Hand-over after Tuesday's visit: dual-arm wafer transfer robot

The customer supplies loading modules to builders of wafer tools, who bolt them into their own machines. They need a floor-standing robot that lifts, turns and reaches with two jointed arms, each with a vacuum fork. It takes a finished 300 mm wafer (130 g) out of a station and puts the next one in without a trip between. They expect 200 a year.

What the tools give us:
- four M8 anchors on a 230 mm square, and an 80 mm exhaust duct under the foot
- 48 V from a separate controller, and vacuum at -0.8 bar
- cassettes of 25 wafers at 10 mm pitch, which the robot must check for missing wafers itself; both forks must serve every slot
- wafer centres 620 mm from the turning axis; some stations hold the wafer on a pedestal up to 100 mm across
- station heights, which the builders set to suit us

What they ask:
- 2 kg per arm at the wafer centre, because some builders fit their own end tools
- lift at 500 mm/s, turn through 340 degrees at 285 degrees/s, extend at 1.3 m/s or more
- repeatability 0.1 mm
- with the arms folded and wafers aboard, turn inside a circle of 360 mm radius
- at most 850 mm high with the lift down; body within 320 by 360 mm, sockets included
- at most 50 kg, so two people can carry it in
- clean air of ISO class 4 round the wafers, and no wafer dropped when power fails

It runs day and night in an interlocked enclosure.

Works cost should stay near 11,000 euros. We are a machining and assembly shop. We don't cut gears, and large sheet parts don't fit our deburring tumbler.

**Design reasoning**

**How far the hands must go**

The fork puts the wafer centre 340 mm ahead of the wrist, so a station at 620 mm needs only 280 mm of wrist travel. Checking the cassette asks for more. I put a through-beam head on the back of one hand, because sensors in the fork tips would need leads through a blade that has to fit a 10 mm pitch. The beam lies 118 mm behind the wrist. The near edge of a wafer is at 620 - 150 = 470 mm, and the beam should cut 8 mm into it, so the wrist must reach 360 mm.

With two equal links that stop 8 degrees short of straight, the wrist reaches 2 x L x cos 8°. Links of 180 mm give 356 mm, which is too short. Links of 190 mm give 376 mm. That puts the wafer at 716 mm and the beam at 494 mm.

A separate drive at each joint would mean six geared arm drives. One weighs over 1.2 kg and stands 92 mm tall, which doesn't suit a flat arm, and the cost aim rules it out too. I use one drive per arm, at the shoulder. A belt from a still 50-tooth pulley to 25 teeth turns the elbow twice as far the other way. A second belt, from 25 to 50 teeth, keeps the fork's heading, so the wrist runs straight. At 225 degrees/s (3.93 rad/s) it peaks at 0.38 x 3.93 = 1.49 m/s.

**Two hands that pass each other**

Both shoulders on one axis would need one drive shaft through the other and two different arms. I set them side by side, 110 mm apart. The links are 106 mm wide, which leaves 4 mm, and both arms use the same upper link and the same forearm.

The forks lie one above the other on the centreline, so both serve a station without a correcting turn. The lower hand stands on a pedestal on its wrist. The upper one hangs on a C-shaped bracket that goes round the lower hand and its wafer: the wafer's edge is at 150 mm and the upright's inner face at 176. The lower wrist box is 34 mm high with its lid, so a 36 mm step between the forks leaves 2 mm.

This step sets the lift. The beam lies 45.5 mm below the upper fork's pads. Twenty-five slots span 240 mm, and with 4 mm over and under, the lift needs 294 mm. I give it 300.

**Lift and turn**

About 28 kg rises, by estimate, plus 4 kg of payload: 314 N, or 410 N when it accelerates at 3 m/s². A 1.27 N m servo motor on a 10 mm lead gives 2π x 1.27 / 0.010 x 0.9 = 718 N, and 3,000 rpm gives 500 mm/s. In line under the screw, this 150 mm motor would raise the robot from 759 to about 910 mm. It stands beside the screw and drives it by a 1:1 belt half sunk in the foot. A ball screw runs back under load, so the motor has a brake. That brake holds only through the belt: if the belt breaks, or is off for a change, some 28 kg can come down on a fitter's hands. Before release a power-off brake must act on the screw itself. This need is missed so far, and the model has no such brake. It must hold 314 x 0.010 / 2π = 0.5 N m with a margin. Room for it has still to be found, and may cost some height: the screw ends 10 mm under the turret floor, and its pulley lies in the foot. Until then the carriage must rest on its lower buffers before the belt comes off.

With both arms out, the tipping moment is about 57 N m from the arms and 27 N m from the carriage's offset. Over blocks 116 mm apart that is some 720 N, shared by two blocks rated at 11.4 kN each.

The turn drive rides on the carriage. Turning the whole column would also turn rails, screw and lift motor. Folded, the inertia is roughly 25 kg at 0.16 m, 0.64 kg m², and the rotor behind 50:1 adds about as much. The reducer's 39 N m then gives about 30 rad/s². A shoulder sees about 0.9 kg m² plus 0.4 for its rotor; at 8 rad/s² (3 m/s² at the fork) that is 10 N m against 22. All three are bought strain wave units with frameless motors: they have practically no backlash, and their hollow centres pass cables. The arm pulleys are pressed on flats, because a loose key would show at the wafer.

Urethane buffers end every axis. Two 20 mm buffers in the path of the turret's lug, at 55 mm radius, would cost over 40 degrees. Instead the lug meets a lever, which swings against buffers outside its path. That leaves 171 degrees each way.

**Keeping the dirt inside**

Bellows fold and shed, so a sheet shell hangs from the top plate and slides over the fixed body with a gap of 6.5 mm, which narrows to about 3 mm at its stiffening band and seam bars. At full height it still overlaps by 50 mm. Sinking, it displaces π x 0.1415² x 0.5 = 0.0315 m³/s, or 113 m³/h. A fan rated 220 m³/h free blows down into the exhaust duct, to keep the gap drawing inward. Whether it still moves more than 113 m³/h against the resistance of duct and body has to be worked out.

No cable shows outside. A hanging loop takes up the lift. The arms' eight leads form a ribbon that winds like a clock spring at the turn axis. One signal cable and one 4 mm tube pass through each arm's hollow joints. The valves rest open to vacuum. That alone would hold the wafer only as long as the tool's vacuum lasts, and a power cut can stop the pump too. So a non-return valve behind each arm's union shuts the vacuum in. It takes 0.05 bar to open, which leaves 0.75: two pads with 357 mm² of recess at 0.075 N/mm² pull 27 N.

**What 200 a year allows**

Links, brackets and wrist housings are milled from 6061; this number doesn't pay for casting tools. The backbone is different. Its section fills about 16 % of the 228 x 80 mm block round it, and 100 m a year justify an extrusion die. The side posts follow. Shell and covers are rolled 1.5 mm sheet with brushed edges, since they don't fit the tumbler. Shafts are 7075, turned. The blades are 7075 too, 3 mm thick.

**Building and mending it**

Rails, screw and carriage go on the backbone first, and this column goes on the foot. The lift belt, the motor, the posts and the ring follow. Then come the turn drive, the turret and the cable cassette, and the top plate with both arm drives already under it. The skin closes before the arms go on. In each link the slack belt goes in before its pulleys, and eccentric idlers tension it from above. A 5 mm gauge pin through paired holes sets each encoder after a repair. With the motor off, the 9 mm lift belt comes out through the 10 mm under the screw's pulley.

**Against the brief**

- Anchors and duct: met. Four hollow levelling sleeves on a 230 mm square take the M8 bolts, and an 80.5 mm seat takes the duct.
- Station at 620 mm: met, 716. Cassette check: met, beam at 494 against 478 needed.
- All 25 slots with both forks: met, 294 of 300 mm, if the builders set the lowest wafer 740 to 746 mm above the foot's underside.
- 10 mm pitch: met; blade and pads take 4 mm and a wafer 0.8, which leaves 5.2. Pedestal of 100 mm: met, with 14 mm or more each side.
- 2 kg per arm: met for the drives' torque; the arms' sag under it is to be worked out and tested against the 2 mm between the hands. The thin fork is meant for one wafer; a heavier tool replaces it.
- Lift 500 mm/s and turning range 340 degrees: met. Turning and extending speeds need 2,375 and about 2,610 rpm from the frameless motors: to be tested at 48 V.
- Repeatability 0.1 mm: to be tested. Elbows and wrists have no encoders, so belt stretch goes unseen.
- Turning circle: met, 321 mm at the mapping head's sensors.
- Height: met, 759 mm without the screw's brake, for which 91 mm are left. Body: met, 289 by 323 mm.
- Mass: about 42 kg by estimate, under 50; to be weighed.
- ISO class 4: to be tested.
- Wafer held without power: to be tested. When the pump stops, the non-return valves shut the vacuum in, and the pads' 27 N press the wafer down. It lies on them, so they need only keep it from sliding: 0.13 x 3 = 0.4 N at 3 m/s², and more in a hard stop. Leaks decide how long it then stays held. The model still lacks the power-off brake on the screw.
- Cost: not costed; quotes and machining times must be added up before release. One drive per arm, shared links and the extruded column serve it.

Some weak spots stay open. The turn's buffers take about 19 J each. Two 2 kg loads at full reach and full speed carry 25 J by themselves, so the controller must slow the turn while the arms are out. That doesn't cover a fault in the controller itself: the stop needs larger buffers, or the turn a separate speed monitor. Turn and shoulders have no holding brakes, and how far they coast after a power cut is not yet known; it must be calculated. The mapping head looks backward, so a cassette must avoid two blind sectors of 20 degrees, 90 degrees to either side of the connector panel. Whether the builders can keep to that is still to be asked of the customer. The transport handles stand in the arms' way and must come off first. The robot runs day and night, and the life of ribbon and belts is still to be tested, and that of reducers and fan to be worked out for a real work cycle.

design.py (build123d, millimetres) builds the pieces and their assembly, and ends with product, the parts list, where each made piece names the folder of its shop programs. Part 1 of 5:

FILE: design.py
"""Dual-arm wafer transfer robot: a lifting, turning top plate with two belt-coupled arms and stacked vacuum forks."""

import math
from collections import defaultdict
from functools import cache
from types import SimpleNamespace

from build123d import *


# ---------------------------------------------------------------- axes
LINK = 190
SHOULDER_Y = 55
POSE = 60  # the upper links' angle from +x
LIFT_STROKE = 300
TURN_RANGE, TURN_OVERTRAVEL = 170, 1  # each way
TURN_STOP = TURN_RANGE + TURN_OVERTRAVEL
REACH_RANGE = (-52, 112)  # the wrist runs from 376 behind the turn axis, for mapping, to 376 in front of it
OVERTRAVEL = 2  # mm or degrees from the ends of the lift's and the shoulders' work to their stops
# Each axis has a pair of reamed holes that line up at 0. After a repair a 5 mm gauge pin goes through both, and the encoder is set; at the elbows the idlers are.
ZERO_D, ZERO_DEPTH = 5.02, 8
LIFT_ZERO, TURN_ZERO, SHOULDER_ZERO, ELBOW_ZERO_R = (20, 18), (58, -55), (50, 47.5), 47.5  # in the nut bracket's back, the turret floor and the links' walls
WRIST_X = 2 * LINK * math.cos(math.radians(POSE))

# ---------------------------------------------------------------- threads and fits
PITCH = {2: 0.4, 2.5: 0.45, 3: 0.5, 4: 0.7, 5: 0.8, 6: 1, 8: 1.25}
CLEAR = {2: 2.4, 2.5: 2.9, 3: 3.4, 4: 4.5, 5: 5.5, 6: 6.6}
COUNTERBORE = {3: 6, 4: 8, 5: 9.5}
SINK = 2.24  # ISO 10642 head, in diameters
PLAY = 0.03  # comes off a pilot
TIGHT = 0.02  # comes off a hole that is pressed into
BOND = 0.04  # glue line on a diameter
LEAD = 0.5  # lead-in chamfer
EDGE_BREAK = 0.3  # on the cut edges of body covers, shell and top plate
CLAMP = 0.3  # left open under a bearing's cap, so that its screws bear on the ring
SQUEEZE = 0.3  # of a rubber bush, on its diameter, and of a buffer
PIN_SLOT = [(-0.5, 0), (0.5, 0)]  # centres of a slot whose flanks only clock a piece on its dowel; it points to the fit that locates the piece
SHEET = 1.5

# ---------------------------------------------------------------- foot and fixed body
FOOT, FOOT_T, FOOT_CORNER = 275, 20, 23
JACK_SPOTS = [(x, y) for x in (-115, 115) for y in (-115, 115)]
JACK_D, JACK_PITCH, JACK_L, JACK_KEY = 16, 1.5, 44, 10  # hollow, for an M8 anchor bolt
BODY_R, BODY_TOP = 135, 534
BODY_IN = BODY_R - SHEET
FRAME_TOP, RING_IN = 524, 105
FRAME_H = FRAME_TOP - FOOT_T
BACKBONE_HALF = [(62, 103), (104, 61), (104, 34), (114, 34), (114, 62.5), (62.5, 114)]
WEB_Y, WEB_BACK = 104, 114  # milled rail seat and the web's back
BACKBONE_TOP = [(s * x, y) for s in (-1, 1) for x, y in ((31, 109), (109, 44))]
BACKBONE_FOOT = BACKBONE_TOP + [(-59, 109), (59, 109)]
BACKBONE_PINS = [(-109, 56), (109, 56)]
POST_X, POST_FACETS, POST_ENDS = 123, (3, 9), [(128, -7), (128, 7)]
POST_SPOTS = [(s * x, y) for s in (-1, 1) for x, y in POST_ENDS]
COVER_SEAM, COVER_SCREW, COVER_LEVELS = 3, 6, (20, 170, 330, 485)  # degrees from the post's middle; heights
WINDOW_ANGLE, WINDOW_Z = 28, (0, 145)  # behind the connector box; open below, so that the cover comes off over the cables
# The fan pulls more air than the sinking shell displaces, and blows it down through the foot into the tool's exhaust duct.
FAN_AT, FAN, FAN_T, FAN_HOLES, FAN_BORE, DUCT_SEAT = (43.3, -61.4), 80, 38, 71.5, 76, (80.5, 10)
EARTH_AT = (-5, -118)
BOARD_SIZE, BOARD_HOLES, BOARD_Z, BOARD_T, SPACER_L = (92, 44), (80, 32), 405, 1.6, 5
MOTOR_LEAD_D, ENCODER_LEAD_D, HAND_LEAD_D, TUBE_D = 4.5, 4, 3.5, 4
COMB, COMB_Z, COMB_SCREWS, COMB_Y, CARRIAGE_COMB_Z = (22, 64, 10), 252, 11.5, 10, 218
COMB_ROWS, COMB_PLACES = (6.5, 15.5), (-26, -19, -4, 4, 19, 26)
COMB_LEADS = ([TUBE_D, MOTOR_LEAD_D, ENCODER_LEAD_D, TUBE_D, MOTOR_LEAD_D, ENCODER_LEAD_D], [MOTOR_LEAD_D, ENCODER_LEAD_D, HAND_LEAD_D, HAND_LEAD_D])
COMB_GRIP, COMB_SNAP = 0.2, 0.9  # hole and mouth are so much narrower than their lead

# ---------------------------------------------------------------- connector box; x, and height above the foot
BOX_Y, BOX_W, BOX_H, BOX_BEND = -166, 156, 155, 3.5
BOX_FLOOR = -BOX_Y - FOOT / 2 - 0.5
CHEEK_T, CHEEK_LIP, CHEEK_REAR, CHEEK_LIP_REAR = 10, 2, -117.5, -112.5
CHEEK_X, BOX_ROOF = (BOX_W - CHEEK_T) / 2, CHEEK_LIP_REAR + 3 - BOX_Y
CHEEK_SCREWS, PANEL_LEVELS = (-122.5, -131.5), (47, 140)
SADDLE_X, UNION_X, UNION_LEVELS, UNION_D = -7, 11, (66, 90, 114, 138), 8
NON_RETURN = (10, 29)  # valves behind the two lower unions: diameter, length
# length, width, how far it stands out, screw pitch, and places (x, height, angle)
POWER_SOCKET = SimpleNamespace(l=30, w=34, out=8, screws=39, at=[(48, 120, 90), (48, 72, 90)])
ENCODER_SOCKET = SimpleNamespace(l=38, w=20, out=14, screws=52, at=[(38, 24, 0)])
SOCKETS = {"Power socket": POWER_SOCKET, "Encoder socket": ENCODER_SOCKET}
# Female D-subs, shells DA and DE to IEC 60807-3, mounted from behind: length of shell, flange and panel cut-out, and pitch of the 4-40 screwlocks
DA_SOCKET = SimpleNamespace(l=24.7, flange=39.1, cutout=28.8, screws=33.3, at=[(-9, 98, 90), (-24, 26, 0)])
DE_SOCKET = SimpleNamespace(l=16.3, flange=30.8, cutout=20.5, screws=25, at=[(-60, 27, 90)])
D_SHELL, D_FLANGE, D_CUTOUT, D_SLOPE, D_OUT = (7.9, 2.5), 12.5, (11.4, 3.4), 10, 6  # shell and cut-out: width, corner radius
LOCK_D, LOCK_PITCH, LOCK_HOLE, LOCK_HEX, LOCK_H, LOCK_STUD = 2.84, 0.635, 3.1, 4.75, 4.8, 5.5
D_SUBS = {"Signal socket": DA_SOCKET, "Service socket": DE_SOCKET}

# ---------------------------------------------------------------- lift
RAIL_X, RAIL_Z, RAIL_L, RAIL_W, RAIL_PITCH, RAIL_SINK = 44, 22, 500, 15, 60, 5.3
RAIL_HOLES = [10 + RAIL_PITCH * k for k in range(9)]
BLOCK_H, BLOCK_W, BLOCK_L, BLOCK_HOLES, BLOCK_LEVELS = 28, 34, 61.4, 26, (64, 180)
SCREW_Y, SCREW_D, SCREW_LEAD, SCREW_Z, SCREW_L = 82, 16, 10, 49, 368
NUT_Z, NUT_D, NUT_L, NUT_FLANGE, NUT_SUNK, NUT_PCD, NUT_ANGLES = 61, 28, 47, 10, 5, 38, (0, 45, 135, 180, 225, 315)
BRACKET_W, BRACKET_SCREWS = 52, 19
THRUST_H, THRUST_FRONT, THRUST_BEARING = 20, -19, (12, 28, 8)  # 7001
CAP_T, CAP_SPOTS = 3, [(x, y) for x in (-20, 20) for y in (-12, 2)]
STEADY_Z, STEADY_H, STEADY_FRONT, STEADY_BEARING = SCREW_Z + SCREW_L, 10, -19, (10, 26, 8)  # 6000
# The steady bracket takes the upper buffers' 4.9 kN: its back is let into the web, under a ledge, and its lower row of screws holds the moment with 2.5 kN each.
STEADY_BACK, STEADY_LEG, STEADY_ROWS, STEADY_SUNK, STEADY_RELIEF = (-11, 32), 10, (-5, 25), 2, 32  # the leg stands behind the turret floor; the relief passes the ball nut
STEADY_POCKET = (RAIL_X - RAIL_W / 2 - 0.2, 10.2)  # half width, corner radius
# Each pair of buffers can give 7 mm, and takes about 17 J in it, before any metal meets.
BUFFER, BUFFER_TOP, BUFFER_FOOT = (15, 20, 4), [(-19, -11), (19, -11)], [(-44, 63), (44, 63)]  # diameter, height, stud
NUT_BRACKET_H, NUT_BRACKET_SCREWS = 24, [(x, z) for x in (-20, 20) for z in (6, 18)]
MOTOR_AT, MOTOR_Z, MOTOR_SIDE, MOTOR_PILOT, MOTOR_PCD, MOTOR_L = (-44, -35), 36, 60, 50, 70, 150
MOTOR_ANGLE = math.degrees(math.atan2(SCREW_Y - MOTOR_AT[1], -MOTOR_AT[0]))
MOTOR_SPAN = math.hypot(MOTOR_AT[0], SCREW_Y - MOTOR_AT[1])
MOUNT, MOUNT_SLOTS = (64, 96), [(x, y) for x in (-20, 20) for y in (-40, 40)]
# With the motor off, the endless belt drops over the screw pulley's flange and comes out through the 10 mm under it.
LIFT_TEETH, LIFT_BELT_TEETH, LIFT_BELT_W, LIFT_PULLEY_Z, LIFT_PULLEY_H, BELT_POCKET = 20, 70, 9, 13, 12, (48, 17)
BELT_CHANNEL = (39, 5)  # under the motor mount: width, depth
BELT_SLACK = 10  # the motor goes in so much nearer to the screw, its pulley through the slack belt
PLATE_W, PLATE_Y, PLATE_Z, PLATE_WEB, PLATE_GROOVE, PLATE_RIB = 122, 50, (FOOT_T + BUFFER[1] + OVERTRAVEL, 396), 12, 54, 12
PLATE_T = WEB_Y - BLOCK_H - PLATE_Y
GUSSET_T, GUSSET_Z = 8, 230
GUSSET_OUTLINE = [(74, 0), (74, 166), (-50, 166), (-50, 140), (-26, -20), (36, -20)]
GUSSET_SIDE, GUSSET_TOP = [(57, z) for z in (15, 80, 145)], (-35, 30)
SHELF_T, SHELF_FRONT, SHELF_SCREWS = 12, -102, [(-55, 63), (55, 63)]
# The turret's lug meets a lever, which swings against one of two buffers; each takes about 19 J in 8 mm.
LUG_R, LUG_H, LUG_ANGLE = (48, 62), 6, 4
LEVER_Y, LEVER_W, LEVER_NOSE, LEVER_HEEL, LEVER_H, LEVER_SWING = -94, 12, 49, 59, 27, 20
LEVER_ANGLE = 180 - LUG_ANGLE - TURN_STOP
LEVER_PIVOT = (8, 20, 6, 11)  # shoulder screw ISO 7379: diameter, length, thread, thread's length
STOP_BUFFER, STOP_BUFFER_Y, STOP_BUFFER_Z = (20, 20, 6), -77, 14.5
STOP, STOP_SCREWS, STOP_PIN = (20, 26, 22), [(6, -8), (6, 8)], (15, 0)
ZERO_POST, ZERO_SPIGOT = (14, 27), (10, 10)  # stands in the shelf, 1 mm under the turret floor: diameter, length
STOP_X = LEVER_W / 2 + STOP_BUFFER[1] - SQUEEZE

# ---------------------------------------------------------------- cable cassette of the turn axis
# The arms' eight leads are bonded edge to edge into a ribbon, which stands on the tray's floor and winds like a clock spring between its wall and the drum.
# The 617 mm that are free allow over 200 degrees each way before they lie tight on either. The drum's flange is the lid.
RIBBON_H, RIBBON_GAP = 32, MOTOR_LEAD_D - SQUEEZE  # throat and snail grip the motor leads
TRAY_Z, TRAY_FLOOR, TRAY_R, TRAY_WALL, TRAY_H = 270, 4, 56, 3, RIBBON_H + 1
TRAY_PAD, TRAY_SCREWS = 36, [(y, TRAY_Z + 14) for y in (-30, 30)]  # on the left gusset
SPIRAL_R, SPIRAL_START, SPIRAL_STEPS, SPIRAL_STEP, SNAIL_R = TRAY_R - MOTOR_LEAD_D / 2, -112.5, 21, 45, 21
SNAIL_START, SNAIL_WALL = SPIRAL_START - SPIRAL_STEPS * SPIRAL_STEP, 3
SNAIL_FALL = (RIBBON_GAP + SNAIL_WALL) * SPIRAL_STEP / 360  # inward, each step
THROAT, THROAT_JAW, THROAT_SCREWS = (14, 42), 11, (21, 35)  # along the ribbon, from where it meets the wall; the width of its jaws
DRUM_Z, DRUM_LID, DRUM_CONE = TRAY_Z + 1, (116, TRAY_Z + TRAY_H + 1, 2.5), 46  # lid: diameter, underside, thickness
COLLAR_D, COLLAR_H, COLLAR_SLIT, COLLAR_SCREW, COLLAR_EAR, LINER_NOTCH = 35, 9, 1.5, 20.5, (24, 5), (4, 3)  # the drum is clamped and keyed on the liner's end

# ---------------------------------------------------------------- strain wave drives, from the reducer's seat
ARM_DRIVE = SimpleNamespace(
    flange=84, flange_t=7, pcd=74, m=3, body=64, depth=28.5, out_z=20, bore=19, shaft=24, out_d=54, out_pcd=40, in_d=32, in_pcd=25.5, in_z=-35.5,
    stator=60, stack=10, windings=19, gap_d=43, rim=1.8, rotor_bore=33, stack_z=-52, hub_z=-59.5, ring=39,
    lip=6, floor_z=-66, floor_t=6, floor_bore=17, hall=2.5, ratio=80, socket_r=24)
TURN_DRIVE = SimpleNamespace(
    flange=115, flange_t=9, pcd=102, m=4, body=90, depth=27.5, out_z=21, bore=29, shaft=35, out_d=76, out_pcd=57, in_d=42, in_pcd=35.5, in_z=-33.5,
    stator=85, stack=13, windings=24, gap_d=63, rim=2.2, rotor_bore=51, stack_z=-54, hub_z=-62.5, ring=53,
    lip=7.8, floor_z=-69, floor_t=6, floor_bore=30, hall=0, ratio=50, socket_r=32)
BOLTS, HOUSING_WALL, CODE_T, READER_T, MAGNET_OUT = 12, 2, 2, 4, 2
DRIVE_SOCKET, SOCKET_TAIL, SOCKET_EAR, EAR_T, DRIVE_PLUG = (12, 18, 8), 6.5, 13, 2, (9, 6, 6, 10)  # plug: width, height, length in and outside the socket
TURN_Z = PLATE_Z[1] + SHELF_T + TURN_DRIVE.lip

# ---------------------------------------------------------------- turret
FLOOR_Z, FLOOR_T, FLOOR_D = 436, 8, 180
LINER_D, LINER_BORE, LINER_SEAT, LINER_L, LINER_FLANGE, LINER_PCD = 27, 24, 37, 113, (49.5, 2), 43.5
LINER_RING, LINER_INSERT, INSERT_D = 8.4, 10, 25.4  # the insert is squeezed into the liner's bore, and grips the leads
LINER_Z = FLOOR_Z + FLOOR_T - LINER_L
INSERT_Z = LINER_Z + LINER_NOTCH[1]
WALL_T, WALL_END, WALL_SCREWS = 14, 6.5, [(-64, -50), (-49, 34)]  # the second wall stands opposite
TOP_Z, TOP_T, TOP_STEP = 546, 15, (1, 6)
TOP_LIP = (3.5, 4)  # centres the shell
TOP = TOP_Z + TOP_T
EYE_HOLES, LOCK_HOLES = [(-95, -23.5), (95, 23.5)], [(-76, -57), (76, 57), (-58.5, -76), (58.5, 76)]  # for lifting eyes and the arms' transport locks
SHELL_R, SHELL_Z, SHELL_SEAM, SHELL_SCREW, SHELL_LEVELS = 143, 184, 0.1, 2.25, (18, 128, 238, 343)
SHELL_H = TOP_Z - SHELL_Z
BAND_T, BAND_H, BAND_END = 3, 25, 4.5  # keeps the shell's open end round
BAR_X, BAR_W, BAR_T, BAR_L, BAR_LEG, BAR_HEAD = 141.1, 20, 3, 356, 16, [(131.5, -5), (131.5, 5)]
HANDLE_ANGLE, HANDLE_R, HANDLE_W, HANDLE_T, HANDLE_SCREW_R, GRIP_R = 45, 140.5, 47, 5, 132, 153.5
GRIP_D, GRIP_H, GRIP_BEND = 10, 24, 13
NEAR_HANDLE = SimpleNamespace(angle=HANDLE_ANGLE + 180, plate=(-64, 64), feet=(-53, 53), screws=(-11, 11))
# An upright grip would pass through the folded far link; this one hangs under its plate, cranked clear of the shell
FAR_HANDLE, GRIP_DROP, GRIP_CRANK = SimpleNamespace(angle=HANDLE_ANGLE, plate=(-64, 76), feet=(-40, 66), screws=(-22, 0)), 35, 42

# ---------------------------------------------------------------- links; heights from a link's underside
LINK_R, LINK_H, LINK_EDGE, UPPER_Z, FORE_Z = 53, 38, 1.5, 570, 619
ELBOW_RISE = FORE_Z - UPPER_Z
ROOM_R, ROOM_END, ROOF_Z, UPPER_FLOOR, FORE_FLOOR, IDLER_FLOOR, FORE_WELL = 42.5, 120, 26, 5, 6, 10, 92
ELBOW_BOSS, ELBOW_ROOF, ELBOW_WELL, BELT_ROOM = 7, 33.5, (106, 150), 24.5  # the elbow's bearing stands on a boss, over the wide belt
COVER_R, COVER_END, COVER_T, CROWN_R, CROWN_RIM, CROWN_H = 52, 130, 3, 40, 11, 3
ELBOW_COVER_END, CROWN_ROOM, CROWN_WALL = 85, 36.5, 1.2
ROLLER_D = 40  # bore
ROLLER_OD = 65  # outer diameter
ROLLER_B = 10  # width
ROLLER_PITCH = 52.0  # rollers' circle
ROLLER_ROLLER = 3.8  # roller diameter, about
ROLLER_SEAM = 65  # diameter at which the split shows
ROLLER_Z = 29  # the crossed roller bearing's seat
RETAINER_D, RETAINER_IN, RETAINER_T, RETAINER_PCD, RETAINER_ANGLE = 84, 58, 3.5, 74, 20
RACE_D, SHAFT_BORE, SHAFT_PCD, PIN_ANGLE, PILOT_H = 47, 20, 31, 30, 1.5
HUB_D, HUB_SPIGOT, HUB_BORE, HUB_BEARING, TIE_BEARING = 62, 34, 26, (17, 30, 7), (17, 23, 4)  # 6903, 6703
# Under each link a dowelled block holds two buffers of urethane, 90 Shore A, for the hub's lug; each takes about 5 J in 7 mm. x runs along the link at 0.
HUB_LUG_R, ARM_STOP_H, ARM_STOP_ROOM, ARM_STOP_BACK = 48, 8, 66, [(48, 24, 5), (40, 47.5, 3)]
ARM_STOP_PINS, ARM_STOP_SCREWS = [(37.5, -28), (37.5, 28)], [(41, -15), (41, 15)]
ARM_BUFFER, ARM_BUFFER_AT, ARM_BUFFER_FOOT = (20, 14), (26, 40.5), (5.5, 7, 5.4)  # length, width; its seat; its keyhole foot: centre, head, neck
ARM_BUFFER_SHORE = 90  # Shore A
TIE_D, TIE_BORE, TIE_MOUTH, TIE_THREAD, TIE_FLANGE, TIE_FLANGE_T, TIE_PCD = 17, 10, 11, 14, 34, 4, 26
ELBOW_FLANGE, ELBOW_FLANGE_Z, ELBOW_FLANGE_PCD, ELBOW_FLANGE_ANGLES, ELBOW_MOUTH = 69, (2.5, 5.5), 58, (30, 90, 270, 330), 20
# Each pulley is pressed on five flats of a hexagon, and has no play; the sixth side stays round, so that it goes on one way only and its teeth are clocked.
TIE_HEX, SHAFT_HEX, SHAFT_STUB, NUT_SEAT_Z, TIE_TOP = 15, 24, 27, 23, 30
TIE_SEAT, SHAFT_SEAT = (TIE_HEX, TIE_D), (SHAFT_HEX, SHAFT_STUB)
FLATS_TIGHT = 0.04  # the milled flats are so much wider than the pulley's H6 bore
SCREW_KEY, MOTOR_KEY = (3, 10, 1.8), (5, 16, 3)  # DIN 6885 A: width, length, depth in the shaft
BELT_PITCH, BELT_LAND, BELT_BACK, BELT_TOOTH, GROOVE_R, TIP_R = 5, 0.57, 1.3, (3.1, 1.9), 1.63, 0.4  # the curved tooth of 5 mm belts as one arc
BIG, SMALL, FLANGE_OUT = 50, 25, 4.5
# Each pulley has one flange, and enters the slack belt with its plain end; bores: (diameter, from z, to z) of what is turned out round its seat.
# jacks: size and radius of the two threads by which screws push it off again; keyholes: the way of a key to the link's screws under it.
SHOULDER_PULLEY = SimpleNamespace(teeth=BIG, z=(7, 33), flange=33, seat=TIE_SEAT, bores=[(50, 7, 9), (34, NUT_SEAT_Z, 34)], jacks=(6, 28.5), keyholes=3)
ELBOW_DRIVE_PULLEY = SimpleNamespace(teeth=SMALL, z=(7, 33), flange=6, seat=SHAFT_SEAT, bores=[], jacks=(3, 14.7), keyholes=0)
ELBOW_PULLEY = SimpleNamespace(teeth=SMALL, z=(11.5, 24.5), flange=24.5, seat=TIE_SEAT, bores=[(30, NUT_SEAT_Z, 25.5)], jacks=(4, 12.8), keyholes=0)
WRIST_PULLEY = SimpleNamespace(teeth=BIG, z=(11.5, 24.5), flange=10.5, seat=SHAFT_SEAT, bores=[], jacks=(5, 18), keyholes=0)
JACKING_ANGLES, JACKING_L, KEYHOLE_D = (30, 210), 2.5, 4  # each jacking thread faces a flat, and is so many diameters long
# An idler on each run of a belt: together they tension it, one against the other they trim the fork's heading. x runs from the big pulley.
UPPER_BELT = SimpleNamespace(w=25, z=7.5, teeth=117, idlers=[(76, -27.5), (76, 27.5)], seat=11.5, roller=(6.5, 33))
FORE_BELT = SimpleNamespace(w=12, z=12, teeth=116, idlers=[(136, -27.15), (136, 27.15)], seat=IDLER_FLOOR, roller=(11, 25))
IDLER_D, IDLER_LIP, IDLER_ROOM, IDLER_BOSS, IDLER_BEARING, IDLER_BASE, IDLER_H, IDLER_THROW = 40, 21, 44, 18, (12, 24, 6), 2, 15, 1.5  # 6901
UPPER_CLIP, FORE_CLIPS, CLIP_HEIGHTS = 98, (86, 133), (32, 19)

# ---------------------------------------------------------------- hands
BRACKET_Z, BRACKET_H, RISER_H, ARM_H = 662, 17, 40, 22
HAND_W, RISER_Y, RISER_T, BRACKET_CORNER, LID_T, LID_RIM = 63, -192, 16, 7, 3, 3
WRIST_RISE = BRACKET_Z - FORE_Z
RISER_SCREWS, BRACKET_BOLTS, DUCT_W, DUCT_D, WALL_BUSH_D = 19, 14, 36, 10, 11
BRACKET_PINS, HOLDER_PINS, RISER_PINS, PEDESTAL_SPIGOT = 24, 30, [(-27, 2), (27, 2)], (24, 3)
FOOT_LID_SPOTS = [(x, y) for x in (-23.5, 23.5) for y in (-32, -105)]
ARM_LID_SPOTS = [(x, y) for x in (-23.5, 23.5) for y in (-25, -98)]
LOWER_Z, UPPER_HAND_Z = 689, 725
CASE_Y, CASE_H, CASE_FLOOR, CASE_SIDE, CASE_END, CASE_INSET = 62, 31, 4, 5.5, 9, 4.5
UPPER_SPAN, LOWER_SPAN = (-CASE_Y, CASE_Y), (-58, 85)  # the lower housing passes the C bracket, and reaches over the far wrist
NECK_X, NECK_W, NECK_H, NECK_TOP, NECK_POST, NECK_SPOTS = -79, 80, 18, 27, (13, 18), [(-48, -35), (-48, 35)]
HAND_BOARD, HAND_BOARD_Y, HAND_BOARD_HOLES = (46, 28), -33, 19
HAND_PLUGS = {"valve": -17.5, "switch": -9.5, "arm": 0, "mapper": 15}  # along the board's edge
VALVE, VALVE_X, VALVE_SPOTS, PUSH_IN = (30, 16, 12.5), -5.5, [(11.5, -5.5), (11.5, 5.5)], 12  # in line with the neck
SWITCH_X, SWITCH_HEX, SWITCH_H = -8.5, 10, 12  # on the valve's outlet
UPPER_SIDE, LOWER_SIDE = -1, 1  # where the leads come into each wrist housing
HOLDER_L, HOLDER_STEP, HOLDER_LOW, HOLDER_H, HOLDER_SEAT, HOLDER_SCREWS, HOLDER_SCREW_Z = 61, 41, 17, 23, 6.5, 16, 11.7
PORT_X, PORT_D, PLUG_X, GALLERY_Z, FITTING_Z, O_RING, O_RING_SEAT = 27, 2.2, 50, 3, 11, (4, 1.5), 0.95
# The blade's root stands on three set screws, reached from below, and its two clamp screws draw it down on them: they level the fork by 0.35 degrees each way.
LEVEL_SPOTS, LEVEL_GAP = [(4, 0), (28, -21), (28, 21)], 0.2
ROOT_L, ROOT_W, CLAMP_SPOTS = 32, 54, [(16, -16.5), (16, 16.5)]
BLADE_T, BLADE_W, BLADE_TIP, BLADE_NECK, BLADE_SHOULDER, THROAT_X, THROAT_R = 3, 160, -231, -27, -54, -189, 64
ROOT_T, WAFER_X, ROOT_ARC_X, ROOT_ARC_R = 2, -200, -220, 171.5
ROOT_SPOTS = [(x, s * y) for s in (-1, 1) for x, y in ((-43, 16), (-43, 43), (-56, 70))]
PAD_AT, PAD, PAD_HOLE_X = (-211, 73), (36, 11, 1.5), 12.5
CHANNEL_W, CHANNEL_DEPTH, STRIP_W, STRIP_T, CHANNEL_FORK, CHANNEL_KNEE = 2.5, 1.5, 5, 0.5, -48, -117
MAPPER_X, MAPPER_Z, MAPPER_L, MAPPER_W, MAPPER_CORNER, MAPPER_T, MAPPER_CAP = 249, 682, 35, 176, 30, 10, 15
MAPPER_TIP, MAPPER_TIP_W, SENSOR, SENSOR_X, SENSOR_SCREW = 57, 16, (24, 7.8, 4), 49, 45
MAPPER_SPOTS = [(x, s * y) for s in (-1, 1) for x, y in ((4.5, 38.5), (31, 72))]
STALK_W, STALK_H, STALK_BOLTS, STALK_SPOTS, STALK_DUCT = 64, 12, 26, [(-10, -16), (-10, 16)], 8
STALK_L = MAPPER_X - WRIST_X - HAND_W / 2
SENSOR_Y, MAPPER_DUCT_X = (MAPPER_W - MAPPER_TIP_W) / 2, 20

UP, DOWN, RIGHT, LEFT, BACK, FRONT = (0, 0, 1), (0, 0, -1), (1, 0, 0), (-1, 0, 0), (0, 1, 0), (0, -1, 0)
STANDING, HANGING = (Align.CENTER, Align.CENTER, Align.MIN), (Align.CENTER, Align.CENTER, Align.MAX)
CUT = Mode.SUBTRACT


# ================================================================ features
def polar(r, angle):
    return r * math.cos(math.radians(angle)), r * math.sin(math.radians(angle))


def bolt_circle(pcd, count, start=0):
    return [polar(pcd / 2, start + 360 * k / count) for k in range(count)]


def grid(a, b):
    return [(x * a / 2, y * b / 2) for x in (-1, 1) for y in (-1, 1)]


def moved(spots, to, angle=0):
    return [tuple(Vector(*p).rotate(Axis.Z, angle) + Vector(*to))[:2] for p in spots]


def on(z, spots, out=UP):
    """Mouths of holes in a level face; each mouth's z axis points out of the metal."""
    return facing(out, [(x, y, z) for x, y in spots])


def facing(out, points):
    return [Plane(origin=p, z_dir=out).location for p in points]


def radial(r, angles, levels):
    return [Plane(origin=(*polar(r, a), z), z_dir=(*polar(1, a), 0)).location for a in angles for z in levels]


def drill(mouths, d, depth):
    with Locations(*mouths):
        with Locations((0, 0, 0.3)):
            Cylinder(d / 2, depth + 0.3, align=HANGING, mode=CUT)


def tap(mouths, m, depth):
    """A blind thread, its core hole two pitches deeper."""
    drill(mouths, m, depth)
    drill(mouths, round(m - PITCH[m], 1), depth + 2 * PITCH[m])


def countersink(mouths, m, depth):
    drill(mouths, CLEAR[m], depth)
    with Locations(*mouths):
        Cone(m / 2, SINK * m / 2, (SINK - 1) * m / 2, align=HANGING, mode=CUT)


def counterbore(mouths, m, sunk, depth):
    drill(mouths, CLEAR[m], depth)
    drill(mouths, COUNTERBORE[m], sunk)


def seat(mouths, d, depth):
    """A bore that fits, with its lead-in."""
    drill(mouths, d, depth)
    with Locations(*mouths):
        Cone(d / 2, d / 2 + LEAD, LEAD, align=HANGING, mode=CUT)


def layer(sketch, z0, z1, mode=Mode.ADD):
    extrude(Pos(0, 0, z0) * sketch, z1 - z0, dir=UP, mode=mode)


def rounded(x0, x1, y0, y1, r=0):
    with BuildSketch() as s:
        with Locations(((x0 + x1) / 2, (y0 + y1) / 2)):
            RectangleRounded(x1 - x0, y1 - y0, r) if r else Rectangle(x1 - x0, y1 - y0)
    return s.sketch


def outline(corners):
    """A polygon whose corners (x, y) are sharp and (x, y, radius) are rounded."""
    area = sum(a[0] * b[1] - a[1] * b[0] for a, b in zip(corners, corners[1:] + corners[:1]))
    with BuildSketch() as s:
        Polygon(*[c[:2] for c in (corners if area > 0 else corners[::-1])], align=None)
        for x, y, r in [c for c in corners if len(c) == 3]:
            fillet(s.vertices().sort_by_distance((x, y, 0))[0], r)
    return s.sketch


def both_sides(half):
    """An outline that is symmetric about the x axis, from its +y half."""
    return half + [(c[0], -c[1], *c[2:]) for c in half[::-1]]


def slots(path, width):
    with BuildSketch() as s:
        for a, b in zip(path, path[1:]):
            SlotCenterPoint(((a[0] + b[0]) / 2, (a[1] + b[1]) / 2), b, width)
    return s.sketch


def d_shape(r, end, corner):
    """Round about the origin, square at x = end."""
    with BuildSketch() as s:
        Circle(r)
        Rectangle(2 * r, 2 * r, align=(Align.MIN, Align.CENTER), mode=CUT)
        Rectangle(end, 2 * r, align=(Align.MIN, Align.CENTER))
        fillet(s.vertices().group_by(Axis.X)[-1], corner)
    return s.sketch


def turned(profile, angle=360, mode=Mode.ADD):
    """Revolves (diameter, z) or (diameter, z, chamfer) corners about z."""
    points = []
    for before, corner, after in zip(profile[-1:] + profile[:-1], profile, profile[1:] + profile[:1]):
        p = Vector(corner[0] / 2, corner[1])
        points += [p + (Vector(q[0] / 2, q[1]) - p).normalized() * corner[2] for q in (before, after)] if len(corner) == 3 else [p]
    revolve(Plane.XZ * outline([(p.X, p.Y) for p in points]), Axis.Z, angle, mode=mode)


def pitch_r(teeth):
    return teeth * BELT_PITCH / (2 * math.pi)


def pulley_d(teeth):
    return round(2 * (pitch_r(teeth) - BELT_LAND), 2)


def toothed(teeth, z0, z1):
    """A pulley's toothed part; one groove lies on its -x side."""
    r, (width, height) = pulley_d(teeth) / 2, BELT_TOOTH
    with BuildSketch() as s:
        with Locations(Rot(0, 0, 180)):
            Circle(r)
        with PolarLocations(r - height / 2 + width ** 2 / 8 / height, teeth, 180):
            Circle(GROOVE_R, mode=CUT)
        fillet(s.vertices(), TIP_R)
    layer(s.sketch, z0, z1)


def hexagon(across, z0, z1, mode=Mode.ADD):
    with BuildSketch() as s:
        RegularPolygon(across / 2, 6, major_radius=False)
    layer(s.sketch, z0, z1, mode)


def five_flats(across):
    """A hexagon without its +y side."""
    r = across / math.sqrt(3)
    return outline([(r, 0), (0, across), (-r, 0), polar(r, 240), polar(r, 300)])


def flats(across, z0, z1):
    """A pulley's seat on a shaft."""
    with BuildSketch() as s:
        Circle(across)
        add(five_flats(across), mode=CUT)
    layer(s.sketch, z0, z1, CUT)


# ================================================================ foot and fixed body
FAN_SPOTS = moved(grid(FAN_HOLES, FAN_HOLES), FAN_AT, MOTOR_ANGLE)
FOOT_SLOT, FOOT_SLOT_W, FOOT_SLOT_DEPTH = moved(PIN_SLOT, BACKBONE_PINS[1]), 4 + TIGHT, 9


def make_foot_plate():
    with BuildPart() as p:
        Box(FOOT, FOOT, FOOT_T, align=STANDING)
        chamfer(p.edges().filter_by(Axis.Z), FOOT_CORNER)
        drill(on(FOOT_T, JACK_SPOTS), JACK_D, FOOT_T)
        layer(slots([MOTOR_AT, (0, SCREW_Y)], BELT_POCKET[0]), FOOT_T - BELT_POCKET[1], FOOT_T, CUT)
        drill(on(FOOT_T, [FAN_AT]), FAN_BORE, FOOT_T)
        drill(on(0, [FAN_AT], DOWN), *DUCT_SEAT)  # takes the spigot of an 80 mm duct
        tap(on(FOOT_T, FAN_SPOTS + BUFFER_FOOT + [EARTH_AT]), 4, 9.5)
        tap(on(FOOT_T, moved(MOUNT_SLOTS, MOTOR_AT, MOTOR_ANGLE)), 5, 12)
        drill(on(FOOT_T, BACKBONE_PINS[:1]), 4 + TIGHT, FOOT_T)  # a hole and a slot take the backbone's dowels
        layer(slots(FOOT_SLOT, FOOT_SLOT_W), FOOT_T - FOOT_SLOT_DEPTH, FOOT_T, CUT)
        counterbore(on(0, BACKBONE_FOOT, DOWN), 5, 10, FOOT_T)
        counterbore(on(0, POST_SPOTS + [(s * CHEEK_X, y) for s in (-1, 1) for y in CHEEK_SCREWS], DOWN), 4, 8, FOOT_T)
    return p.part


def make_levelling_sleeve():
    with BuildPart() as p:
        turned([(0, 0), (JACK_D, 0, 1), (JACK_D, JACK_L, 1), (0, JACK_L)])
        with BuildSketch():
            RegularPolygon(JACK_KEY / 2, 6, major_radius=False)
        extrude(amount=JACK_L, mode=CUT)
    return p.part


BACKBONE_SECTION = BACKBONE_HALF + [(-x, y) for x, y in BACKBONE_HALF[::-1]]
BRACKET_SPOTS = [(x, z) for z in (SCREW_Z - THRUST_H / 2, *(STEADY_Z + row for row in STEADY_ROWS)) for x in (-BRACKET_SCREWS, BRACKET_SCREWS)]
NUT_BRACKET_Z = NUT_Z + NUT_FLANGE
POCKET_Z = (STEADY_Z + STEADY_BACK[0] - LEAD - FOOT_T, STEADY_Z + STEADY_BACK[1] - FOOT_T)


def make_backbone():
    with BuildPart() as p:
        layer(outline(BACKBONE_SECTION), 0, FRAME_H)
        edge = RAIL_X + RAIL_W / 2  # each rail lies against a datum edge
        layer(rounded(-edge, edge, WEB_Y - 2, WEB_Y), 0, FRAME_H, CUT)
        drill(facing(FRONT, [(x, WEB_Y, RAIL_Z - FOOT_T + z) for x in (-RAIL_X, RAIL_X) for z in RAIL_HOLES]), 4, WEB_BACK - WEB_Y)
        half, corner = STEADY_POCKET
        extrude(Plane.XZ.offset(-WEB_Y) * rounded(-half, half, *POCKET_Z, corner), STEADY_SUNK, dir=BACK, mode=CUT)
        drill(facing(FRONT, [(x, WEB_Y, z - FOOT_T) for x, z in BRACKET_SPOTS]), CLEAR[6], WEB_BACK - WEB_Y)
        drill(facing(FRONT, [(LIFT_ZERO[0], WEB_Y, NUT_BRACKET_Z + LIFT_ZERO[1] - FOOT_T)]), ZERO_D, WEB_BACK - WEB_Y)
        tap(on(0, BACKBONE_FOOT, DOWN) + on(FRAME_H, BACKBONE_TOP), 5, 12)
        drill(on(0, BACKBONE_PINS, DOWN), 4 - TIGHT, 14)
    return p.part


POST_SECTION = both_sides([(POST_X, polar(BODY_IN, POST_FACETS[1])[1]), polar(BODY_IN, POST_FACETS[1]), polar(BODY_IN, POST_FACETS[0])])
POST_FACE_R = BODY_IN * math.cos(math.radians(COVER_SCREW - POST_FACETS[0]))
POST_COMB = facing(LEFT, [(POST_X, y, COMB_Z - FOOT_T) for y in (-COMB_SCREWS, COMB_SCREWS)])
POST_BOARD = facing(LEFT, [(POST_X, y, BOARD_Z - FOOT_T + z) for z, y in grid(*BOARD_HOLES)])


def make_side_post():
    with BuildPart() as p:
        layer(outline(POST_SECTION), 0, FRAME_H)
        tap(on(0, POST_ENDS, DOWN) + on(FRAME_H, POST_ENDS), 4, 12)
        drill(radial(POST_FACE_R, (-COVER_SCREW, COVER_SCREW), COVER_LEVELS), 3, 12)
        drill(POST_COMB, 4, 12)
        drill(POST_BOARD, 3, 12)
    return p.part


def make_top_ring():
    with BuildPart() as p:
        t = BODY_TOP - FRAME_TOP
        turned([(2 * RING_IN, 0), (2 * BODY_IN - 0.4, 0), (2 * BODY_IN - 0.4, t), (2 * RING_IN, t)])
        countersink(on(t, BACKBONE_TOP), 5, t)
        countersink(on(t, POST_SPOTS), 4, t)
    return p.part


def rolled(r, height, first, last, z=0, mode=Mode.ADD, wall=SHEET):
    """A band of sheet between two angles."""
    section = Rot(0, 0, first) * (Plane.XZ * rounded(r - wall, r, z, z + height))
    revolve(section, Axis.Z, last - first, mode=mode)


def brush_edges(p):
    """A rolled sheet's cut edges are broken on both faces."""
    chamfer([e for e in p.edges() if e.length > 2 * SHEET], EDGE_BREAK)


def make_body_cover(window=False):
    with BuildPart() as p:
        rolled(BODY_R, BODY_TOP - FOOT_T, COVER_SEAM, 180 - COVER_SEAM)
        if window:
            rolled(BODY_R + 1, WINDOW_Z[1] - WINDOW_Z[0], 90 - WINDOW_ANGLE, 90 + WINDOW_ANGLE, WINDOW_Z[0], CUT, SHEET + 2)
        brush_edges(p)
        drill(radial(BODY_R, (COVER_SCREW, 180 - COVER_SCREW), COVER_LEVELS), CLEAR[3], 2 * SHEET)
    return p.part


def make_front_cover():
    return make_body_cover(window=True)


def socket_screws(socket):
    return [q for x, z, a in socket.at for q in moved([(-socket.screws / 2, 0), (socket.screws / 2, 0)], (x, z), a)]


PANEL_SCREWS = [(x, z) for x in (-CHEEK_X, CHEEK_X, SADDLE_X) for z in PANEL_LEVELS] + [q for s in SOCKETS.values() for q in socket_screws(s)]
PANEL_CUTOUTS = [(x, z, *((s.w, s.l) if a else (s.l, s.w))) for s in SOCKETS.values() for x, z, a in s.at]
PANEL_LOCKS = [q for s in D_SUBS.values() for q in socket_screws(s)]
CUTOUT_PLAY, ROOF_GAP = 0.4, 0.5


def d_outline(length, width, r):
    """The D of a D-sub, its long side toward +y."""
    slope = math.tan(math.radians(D_SLOPE))
    top = length / 2 - r + r * math.tan(math.radians(45 + D_SLOPE / 2))
    return outline([(top, width / 2, r), (-top, width / 2, r), (width * slope - top, -width / 2, r), (top - width * slope, -width / 2, r)])


def d_cutouts():
    return [Pos(x, z) * Rot(0, 0, a) * d_outline(s.cutout, *D_CUTOUT) for s in D_SUBS.values() for x, z, a in s.at]


def make_connector_panel():
    with BuildPart() as p:
        r, roof = BOX_BEND, BOX_ROOF
        section = outline([(BOX_FLOOR, 0), (BOX_FLOOR, SHEET), (SHEET, SHEET, r), (SHEET, BOX_H - SHEET, r), (roof, BOX_H - SHEET),
                           (roof, BOX_H), (0, BOX_H, r + SHEET), (0, 0, r + SHEET)])
        extrude(Plane.YZ * section, BOX_W / 2, both=True)
        drill(on(BOX_H, [(0, -BOX_Y)]), 2 * (BODY_R + ROOF_GAP), 2 * SHEET)  # the roof follows the body
        for x, z, w, h in PANEL_CUTOUTS:
            with Locations((x, 0, z)):
                Box(w + CUTOUT_PLAY, 4 * SHEET, h + CUTOUT_PLAY, mode=CUT)
        for cutout in d_cutouts():
            extrude(Plane.XZ * cutout, 2 * SHEET, both=True, mode=CUT)
        drill(facing(FRONT, [(x, 0, z) for x, z in PANEL_LOCKS]), LOCK_HOLE, SHEET)
        drill(facing(FRONT, [(x, 0, z) for x, z in PANEL_SCREWS]), CLEAR[3], SHEET)
        drill(facing(FRONT, [(UNION_X, 0, z) for z in UNION_LEVELS]), UNION_D + CUTOUT_PLAY, SHEET)
    return p.part


def make_right_cheek():
    with BuildPart() as p:
        rear, lip, step, top = CHEEK_REAR - BOX_Y, CHEEK_LIP_REAR - BOX_Y, BOX_FLOOR + 0.5, BOX_H - SHEET
        section = outline([(lip, 0), (lip, top), (SHEET, top, BOX_BEND), (SHEET, SHEET, BOX_BEND), (step + 0.8, SHEET, 2.6), (step + 0.8 + SHEET, 0)])
        extrude(Plane.YZ * section, CHEEK_T / 2, both=True)
        layer(rounded(-CHEEK_T, CHEEK_T / 2 - CHEEK_LIP, rear, lip + 1), -1, BOX_H, CUT)  # the lip reaches on to the round body
        tap(facing(FRONT, [(0, SHEET, z) for z in PANEL_LEVELS]), 3, 8)
        tap(on(0, [(0, y - BOX_Y) for y in CHEEK_SCREWS], DOWN), 4, 10)
    return p.part


def make_left_cheek():
    with BuildPart() as p:
        add(mirror(make_right_cheek(), Plane.YZ, mode=Mode.PRIVATE))
    return p.part


COMB_SEATS = [(x, -y, mouth, d) for x, mouth, leads in zip(COMB_ROWS, (-2, COMB[0] + 2), COMB_LEADS) for y, d in zip(COMB_PLACES, leads)]


def make_cable_comb():  # each lead snaps in from the side
    with BuildPart() as p:
        layer(rounded(0, COMB[0], -COMB[1] / 2, COMB[1] / 2, 2), -COMB[2] / 2, COMB[2] / 2)
        for x, y, mouth, d in COMB_SEATS:
            drill(on(COMB[2] / 2, [(x, y)]), d - COMB_GRIP, COMB[2])
            layer(slots([(x, y), (mouth, y)], d - COMB_SNAP), -COMB[2], COMB[2], CUT)
        drill(facing(RIGHT, [(COMB[0], y, 0) for y in (-COMB_SCREWS, COMB_SCREWS)]), CLEAR[4], COMB[0])
    return p.part


def make_junction_board():
    with BuildPart() as p:
        Box(*BOARD_SIZE, BOARD_T, align=STANDING)
        drill(on(BOARD_T, grid(*BOARD_HOLES)), 3.2, BOARD_T)
    return p.part


# ================================================================ lift
def bracket_blank(front, back, height):
    layer(outline([(-BRACKET_W / 2, front, 3), (BRACKET_W / 2, front, 3), (BRACKET_W / 2, back), (-BRACKET_W / 2, back)]), 0, height)


def bracket_mouths(back, z):
    return facing(BACK, [(x, back, z) for x in (-BRACKET_SCREWS, BRACKET_SCREWS)])


def make_thrust_bracket():
    with BuildPart() as p:
        top = THRUST_H - CLAMP
        bracket_blank(THRUST_FRONT, WEB_Y - SCREW_Y, top)
        seat(on(top, [(0, 0)]), THRUST_BEARING[1], 2 * THRUST_BEARING[2] - CLAMP)
        drill(on(top, [(0, 0)]), 24, top)
        tap(on(top, CAP_SPOTS), 3, 8)
        tap(bracket_mouths(WEB_Y - SCREW_Y, THRUST_H / 2), 6, 11.5)
    return p.part


def make_thrust_cap():  # springs on the outer rings; its screws get 0.4 N m
    with BuildPart() as p:
        layer(rounded(-BRACKET_W / 2, BRACKET_W / 2, THRUST_FRONT, -THRUST_FRONT, 3), 0, CAP_T)
        drill(on(CAP_T, [(0, 0)]), 24, CAP_T)
        countersink(on(CAP_T, CAP_SPOTS), 3, CAP_T)
    return p.part


def make_steady_bracket():
    with BuildPart() as p:
        (low, high), half, back = STEADY_BACK, BRACKET_W / 2, WEB_Y + STEADY_SUNK - SCREW_Y
        bracket_blank(STEADY_FRONT, back, STEADY_H)
        layer(rounded(-half, half, 0, back), low, 0)  # the heel, behind the buffers
        layer(rounded(-half, half, STEADY_LEG, back), STEADY_H, high)
        for z0, z1 in ((low, 0), (STEADY_H, high)):
            layer(slots([(0, 0), (0, STEADY_FRONT)], STEADY_RELIEF), z0, z1, CUT)
        seat(on(0, [(0, 0)], DOWN), STEADY_BEARING[1], STEADY_H)  # the outer ring floats as the screw warms
        drill(on(STEADY_H, BUFFER_TOP), 4, STEADY_H)
        tap(bracket_mouths(back, STEADY_ROWS[0]), 6, 13.5)
        drill(bracket_mouths(back, STEADY_ROWS[1]), 6, back - STEADY_LEG)
    return p.part


NUT_SPOTS = [polar(NUT_PCD / 2, a) for a in NUT_ANGLES]
NUT_FACE = PLATE_Y + PLATE_WEB - SCREW_Y


def make_nut_bracket():
    with BuildPart() as p:
        layer(outline([(-BRACKET_W / 2, NUT_FACE), (BRACKET_W / 2, NUT_FACE), (BRACKET_W / 2, -NUT_FACE, 3), (-BRACKET_W / 2, -NUT_FACE, 3)]), 0, NUT_BRACKET_H)
        seat(on(0, [(0, 0)], DOWN), NUT_D, NUT_BRACKET_H)
        tap(on(0, NUT_SPOTS, DOWN), 5, 12.5)
        tap(facing(FRONT, [(x, NUT_FACE, z) for x, z in NUT_BRACKET_SCREWS]), 5, 10)
        drill(facing(BACK, [(LIFT_ZERO[0], -NUT_FACE, LIFT_ZERO[1])]), ZERO_D, ZERO_DEPTH)
    return p.part


MOTOR_SPOTS = bolt_circle(MOTOR_PCD, 4, 45)


def make_motor_mount():
    with BuildPart() as p:
        t = MOTOR_Z - FOOT_T
        layer(rounded(-MOUNT[0] / 2, MOUNT[0] / 2, -MOUNT[1] / 2, MOUNT[1] / 2, 5), 0, t)
        seat(on(t, [(0, 0)]), MOTOR_PILOT, t)
        layer(rounded(0, MOUNT[0], -BELT_CHANNEL[0] / 2, BELT_CHANNEL[0] / 2), 0, BELT_CHANNEL[1], CUT)
        drill(on(t, MOTOR_SPOTS), 5, t)
        for x, y in MOUNT_SLOTS:  # the mount slides to tension the belt
            layer(slots([(x - 2, y), (x + 2, y)], 6), 0, t, CUT)
    return p.part


PLATE_H = PLATE_Z[1] - PLATE_Z[0]
BLOCK_SPOTS = [(s * RAIL_X + x, level + z) for s in (-1, 1) for level in BLOCK_LEVELS for x, z in grid(BLOCK_HOLES, BLOCK_HOLES)]

def make_carriage_plate():
    """Lies on its front face: y runs up the robot, z toward the rails."""
    with BuildPart() as p:
        z0, half = PLATE_Z[0], PLATE_W / 2
        layer(rounded(-half, half, 0, PLATE_H), 0, PLATE_T)
        layer(rounded(-PLATE_GROOVE / 2, PLATE_GROOVE / 2, -1, PLATE_H), PLATE_WEB, PLATE_T, CUT)  # passes the ball screw and its brackets
        layer(rounded(PLATE_RIB - half, half - PLATE_RIB, GUSSET_Z - z0 - 8, PLATE_H + 20, 11), PLATE_WEB, PLATE_T, CUT)
        layer(rounded(-35, 35, GUSSET_Z - z0 + 5, PLATE_H - 20, 11), 0, PLATE_T, CUT)
        drill(on(PLATE_T, [(x, z - z0) for x, z in BLOCK_SPOTS]), CLEAR[4], PLATE_T)
        drill(on(PLATE_WEB, [(x, NUT_BRACKET_Z + z - z0) for x, z in NUT_BRACKET_SCREWS]), CLEAR[5], PLATE_WEB)
        for s in (-1, 1):
            tap(facing((s, 0, 0), [(s * half, GUSSET_Z + z - z0, y - PLATE_Y) for y, z in GUSSET_SIDE]), 5, 10)
        tap(facing(BACK, [(x, PLATE_H, y - PLATE_Y) for x, y in SHELF_SCREWS]), 5, 10)
    return p.part


GUSSET_H = PLATE_Z[1] - GUSSET_Z
GUSSET_COMB = [(COMB_Y + y, CARRIAGE_COMB_Z - GUSSET_Z) for y in (-COMB_SCREWS, COMB_SCREWS)]


def make_gusset():
    with BuildPart() as p:
        layer(outline(GUSSET_OUTLINE), 0, GUSSET_T)
        layer(outline([(38, 62, 11), (38, 140, 11), (-28, 140, 11), (-11, 62, 11)]), 0, GUSSET_T, CUT)
        drill(on(GUSSET_T, GUSSET_SIDE), CLEAR[5], GUSSET_T)
        drill(on(GUSSET_T, GUSSET_COMB), 4, GUSSET_T)
        drill(on(GUSSET_T, moved(TRAY_SCREWS, (0, -GUSSET_Z))), CLEAR[4], GUSSET_T)
        tap(facing(BACK, [(y, GUSSET_H, GUSSET_T / 2) for y in GUSSET_TOP]), 4, 10)
    return p.part


THROAT_TURN = SPIRAL_START + 90  # in the throat's frame the ribbon runs in along -x
JAW_Y = -SPIRAL_R - RIBBON_GAP / 2
JAW_SPOTS = [(x, JAW_Y - THROAT_JAW / 2) for x in THROAT_SCREWS]


def make_cable_tray():
    """z = 0 is its floor. The ribbon comes in on a tangent, between a tongue of the wall and the clamp."""
    with BuildPart() as p:
        throat, (first, last), tongue = Rot(0, 0, THROAT_TURN), THROAT, JAW_Y + RIBBON_GAP
        with BuildSketch() as plan:
            Circle(TRAY_R + TRAY_WALL)
            add(rounded(-PLATE_W / 2, 0, -TRAY_PAD, TRAY_PAD, 2))
            add(throat * rounded(first / 2, last, JAW_Y - THROAT_JAW, 0, 2))
            fillet([v for v in plan.vertices() if abs(math.hypot(v.X, v.Y) - TRAY_R - TRAY_WALL) < 0.01 and abs(v.Y) > 1], 5.2)
        layer(plan.sketch, -TRAY_FLOOR, TRAY_H)
        with BuildSketch() as room:
            Circle(TRAY_R)
            add(throat * rounded(0, 2 * last, -TRAY_R, tongue))
            add(throat * rounded(first - LEAD, 2 * last, -2 * TRAY_R, tongue))
            fillet(room.vertices().sort_by_distance((throat * Pos(first, tongue)).position)[:2].sort_by(Axis.Y)[-1], 0.8)
        layer(room.sketch, 0, TRAY_H, CUT)
        drill(on(0, moved(JAW_SPOTS, (0, 0), THROAT_TURN)), CLEAR[4], TRAY_FLOOR)
        tap(facing(LEFT, [(-PLATE_W / 2, y, z - TRAY_Z) for y, z in TRAY_SCREWS]), 4, 9.5)
    return p.part


def make_ribbon_clamp():
    """It is pushed on to the ribbon, and then screwed to the tray's floor."""
    with BuildPart() as p:
        layer(rounded(*THROAT, JAW_Y - THROAT_JAW, JAW_Y, 3), 0, TRAY_H)
        tap(on(0, JAW_SPOTS, DOWN), 4, 9.5)
    return p.part


def snail(out, steps):
    """Arcs along the drum's wall, so far outside the ribbon."""
    return [[polar(SNAIL_R + out - SNAIL_FALL * f, SNAIL_START - SPIRAL_STEP * f) for f in (k, k + 0.5, k + 1)] for k in steps]


def make_cable_drum():
    """The ribbon goes from below into the mouth of its snail, which holds it; inside, the leads part and rise through the cone."""
    with BuildPart() as p:
        (d, low, t), top, turn = DRUM_LID, LINER_Z + COLLAR_H, 360 // SPIRAL_STEP
        with BuildSketch() as wall:
            with BuildLine():
                inner, outer = (snail(RIBBON_GAP / 2 + w, range(turn + 1)) for w in (0, SNAIL_WALL))
                for arc in inner + outer:
                    ThreePointArc(*arc)
                for end in (0, -1):
                    Line(inner[end][end], outer[end][end])
            make_face()
            fillet([wall.vertices().sort_by_distance((*side[end][end], 0))[0] for side in (inner, outer) for end in (0, -1)], 1.2)
        layer(wall.sketch, DRUM_Z, low)
        with BuildSketch() as opening:
            with BuildLine():
                for arc in inner[1:]:
                    ThreePointArc(*arc)
                Line(inner[1][0], inner[-1][-1])
            make_face()
        with Locations((0, 0, low)):
            Cylinder(d / 2, t, align=STANDING)
        layer(opening.sketch, low, low + t, CUT)
        bore = LINER_D + BOND
        turned([(DRUM_CONE, low + t), (DRUM_CONE + 2 * SNAIL_WALL, low + t), (COLLAR_D, LINER_Z), (COLLAR_D, top), (bore, top, LEAD), (bore, LINER_Z), (LINER_BORE, LINER_Z)])
        layer(rounded(LINER_BORE / 2, COLLAR_D / 2 - 1, 0.1 - LINER_NOTCH[0] / 2, LINER_NOTCH[0] / 2 - 0.1), LINER_Z, LINER_Z + LINER_NOTCH[1] - 0.3)  # key
        reach, half = COLLAR_EAR
        layer(rounded(-reach, -LINER_D / 2 - 1, -half, half, 1), LINER_Z, top)
        layer(rounded(-2 * reach, 0, -COLLAR_SLIT / 2, COLLAR_SLIT / 2), LINER_Z - COLLAR_H, top, CUT)
        drill(COLLAR_MOUTH, CLEAR[3], 2 * half)
        extrude(COLLAR_NUT * rounded(-half, 3.4, -2.9, 2.9), half, dir=BACK, mode=CUT)  # a groove that keeps the nut from turning
    return p.part


COLLAR_MOUTH = facing(FRONT, [(-COLLAR_SCREW, -COLLAR_EAR[1], LINER_Z + COLLAR_H / 2)])
COLLAR_NUT = Plane(origin=(-COLLAR_SCREW, COLLAR_EAR[1] - 2, LINER_Z + COLLAR_H / 2), x_dir=RIGHT, z_dir=BACK).location
SHELF_GUSSETS = [(s * (PLATE_W + GUSSET_T) / 2, y) for s in (-1, 1) for y in GUSSET_TOP]
SHELF_TOP = PLATE_Z[1] + SHELF_T


def at_stops(spots):
    return moved(spots, (STOP_X, STOP_BUFFER_Y)) + moved(spots, (-STOP_X, STOP_BUFFER_Y), 180)


def make_shelf():
    with BuildPart() as p:
        w, back, notch = PLATE_W / 2 + GUSSET_T, PLATE_Y + PLATE_T, PLATE_GROOVE / 2 + 1
        half = [(notch, PLATE_Y + PLATE_WEB, 6.5), (notch, back), (w, back, 5), (w, -70, 10), (47, -92, 10), (12, SHELF_FRONT, 10)]
        layer(outline(half + [(-c[0], *c[1:]) for c in half[::-1]]), 0, SHELF_T)
        seat(on(SHELF_T, [(0, 0)]), TURN_DRIVE.body + 2 * HOUSING_WALL, SHELF_T)
        drill(on(SHELF_T, bolt_circle(TURN_DRIVE.pcd, BOLTS)), 4, SHELF_T)
        drill(on(SHELF_T, at_stops(STOP_SCREWS)), 5, SHELF_T)
        drill(on(SHELF_T, at_stops([STOP_PIN])), 4 - TIGHT, SHELF_T)
        drill(on(SHELF_T, [(0, LEVER_Y)]), LEVER_PIVOT[2], SHELF_T)
        drill(on(SHELF_T, [TURN_ZERO]), ZERO_SPIGOT[0], SHELF_T)
        drill(on(SHELF_T, SHELF_SCREWS), CLEAR[5], SHELF_T)
        drill(on(SHELF_T, SHELF_GUSSETS), CLEAR[4], SHELF_T)
    return p.part


def make_zero_post():
    with BuildPart() as p:
        (d, height), spigot, low = ZERO_POST, ZERO_SPIGOT[0] + 2 * TIGHT, -ZERO_SPIGOT[1]
        turned([(ZERO_D, low), (spigot, low, LEAD), (spigot, 0), (d, 0), (d, height, LEAD), (ZERO_D, height, LEAD)])
    return p.part


STOP_STUD = facing(LEFT, [(0, 0, STOP_BUFFER_Z)])


def make_turn_stop():
    with BuildPart() as p:
        layer(rounded(0, STOP[0], -STOP[1] / 2, STOP[1] / 2, 2), 0, STOP[2])
        drill(on(STOP[2], STOP_SCREWS), CLEAR[5], STOP[2])
        drill(on(0, [STOP_PIN], DOWN), 4 + TIGHT, 7)
        tap(STOP_STUD, STOP_BUFFER[2], 10)
    return p.part


def make_stop_lever():
    """Its nose reaches in over the reducer's flange, with flanks that point to the turn axis."""
    with BuildPart() as p:
        w, hub = LEVER_W / 2, LEVER_PIVOT[1] - 0.2
        half = [polar(LEVER_NOSE, LEVER_ANGLE - 90), (w, -w / math.tan(math.radians(LEVER_ANGLE))), (w, LEVER_Y - w - 1, w - 1)]
        layer(outline(half + [(-c[0], *c[1:]) for c in half[::-1]]), 0, LEVER_H)
        layer(rounded(-LEVER_W, LEVER_W, -LEVER_HEEL, 0), 0, FLOOR_Z - LUG_H - SHELF_TOP, CUT)
        layer(rounded(-LEVER_W, LEVER_W, 2 * LEVER_Y, LEVER_Y + LEVER_PIVOT[0]), hub, LEVER_H, CUT)
        drill(on(hub, [(0, LEVER_Y)]), LEVER_PIVOT[0] + TIGHT, hub)
    return p.part


# ================================================================ drives
TIE_PIN = polar(TIE_PCD / 2, PIN_ANGLE)
TIE_SLOT, TIE_SLOT_W = moved(PIN_SLOT, TIE_PIN, PIN_ANGLE), 3 + TIGHT


def reader_spots(d):
    return [polar(d.ring / 2 + 3.6, a) for a in (-25, 25)]


def drive_sockets(d):
    """Under the housing's floor: the motor's socket below the windings, the encoder's below its reader. Both open toward -y."""
    return {"power": (-d.socket_r, 0), "encoder": (d.socket_r, 0)}


def socket_ears(d):
    return moved(drive_sockets(d).values(), (0, SOCKET_EAR))


def motor_housing(d):
    with BuildPart() as p:
        outer, low, room = d.body + 2 * HOUSING_WALL - PLAY, d.floor_z - d.floor_t, d.stator - 2 * d.rim + 2
        turned([(d.floor_bore, low, LEAD), (outer, low, 1), (outer, -d.lip), (d.flange, -d.lip, LEAD), (d.flange, 0, LEAD), (d.body + PLAY, 0, LEAD),
                (d.body + PLAY, -d.depth - 1), (d.stator + BOND, -d.depth - 1, LEAD), (d.stator + BOND, d.stack_z), (room, d.stack_z),
                (room, d.floor_z), (d.floor_bore, d.floor_z)])
        drill(on(0, bolt_circle(d.pcd, BOLTS)), CLEAR[d.m], d.lip)
        drill(on(d.floor_z, reader_spots(d)), 2.5, d.floor_t)
        drill(on(d.floor_z, drive_sockets(d).values()), SOCKET_TAIL, d.floor_t)
        drill(on(d.floor_z, socket_ears(d)), 3, d.floor_t)
        if d.floor_bore == TIE_D:
            drill(on(d.floor_z, bolt_circle(TIE_PCD, 6)), 3, d.floor_t)
            drill(on(d.floor_z, [TIE_PIN]), 3 - TIGHT, d.floor_t)
    return p.part
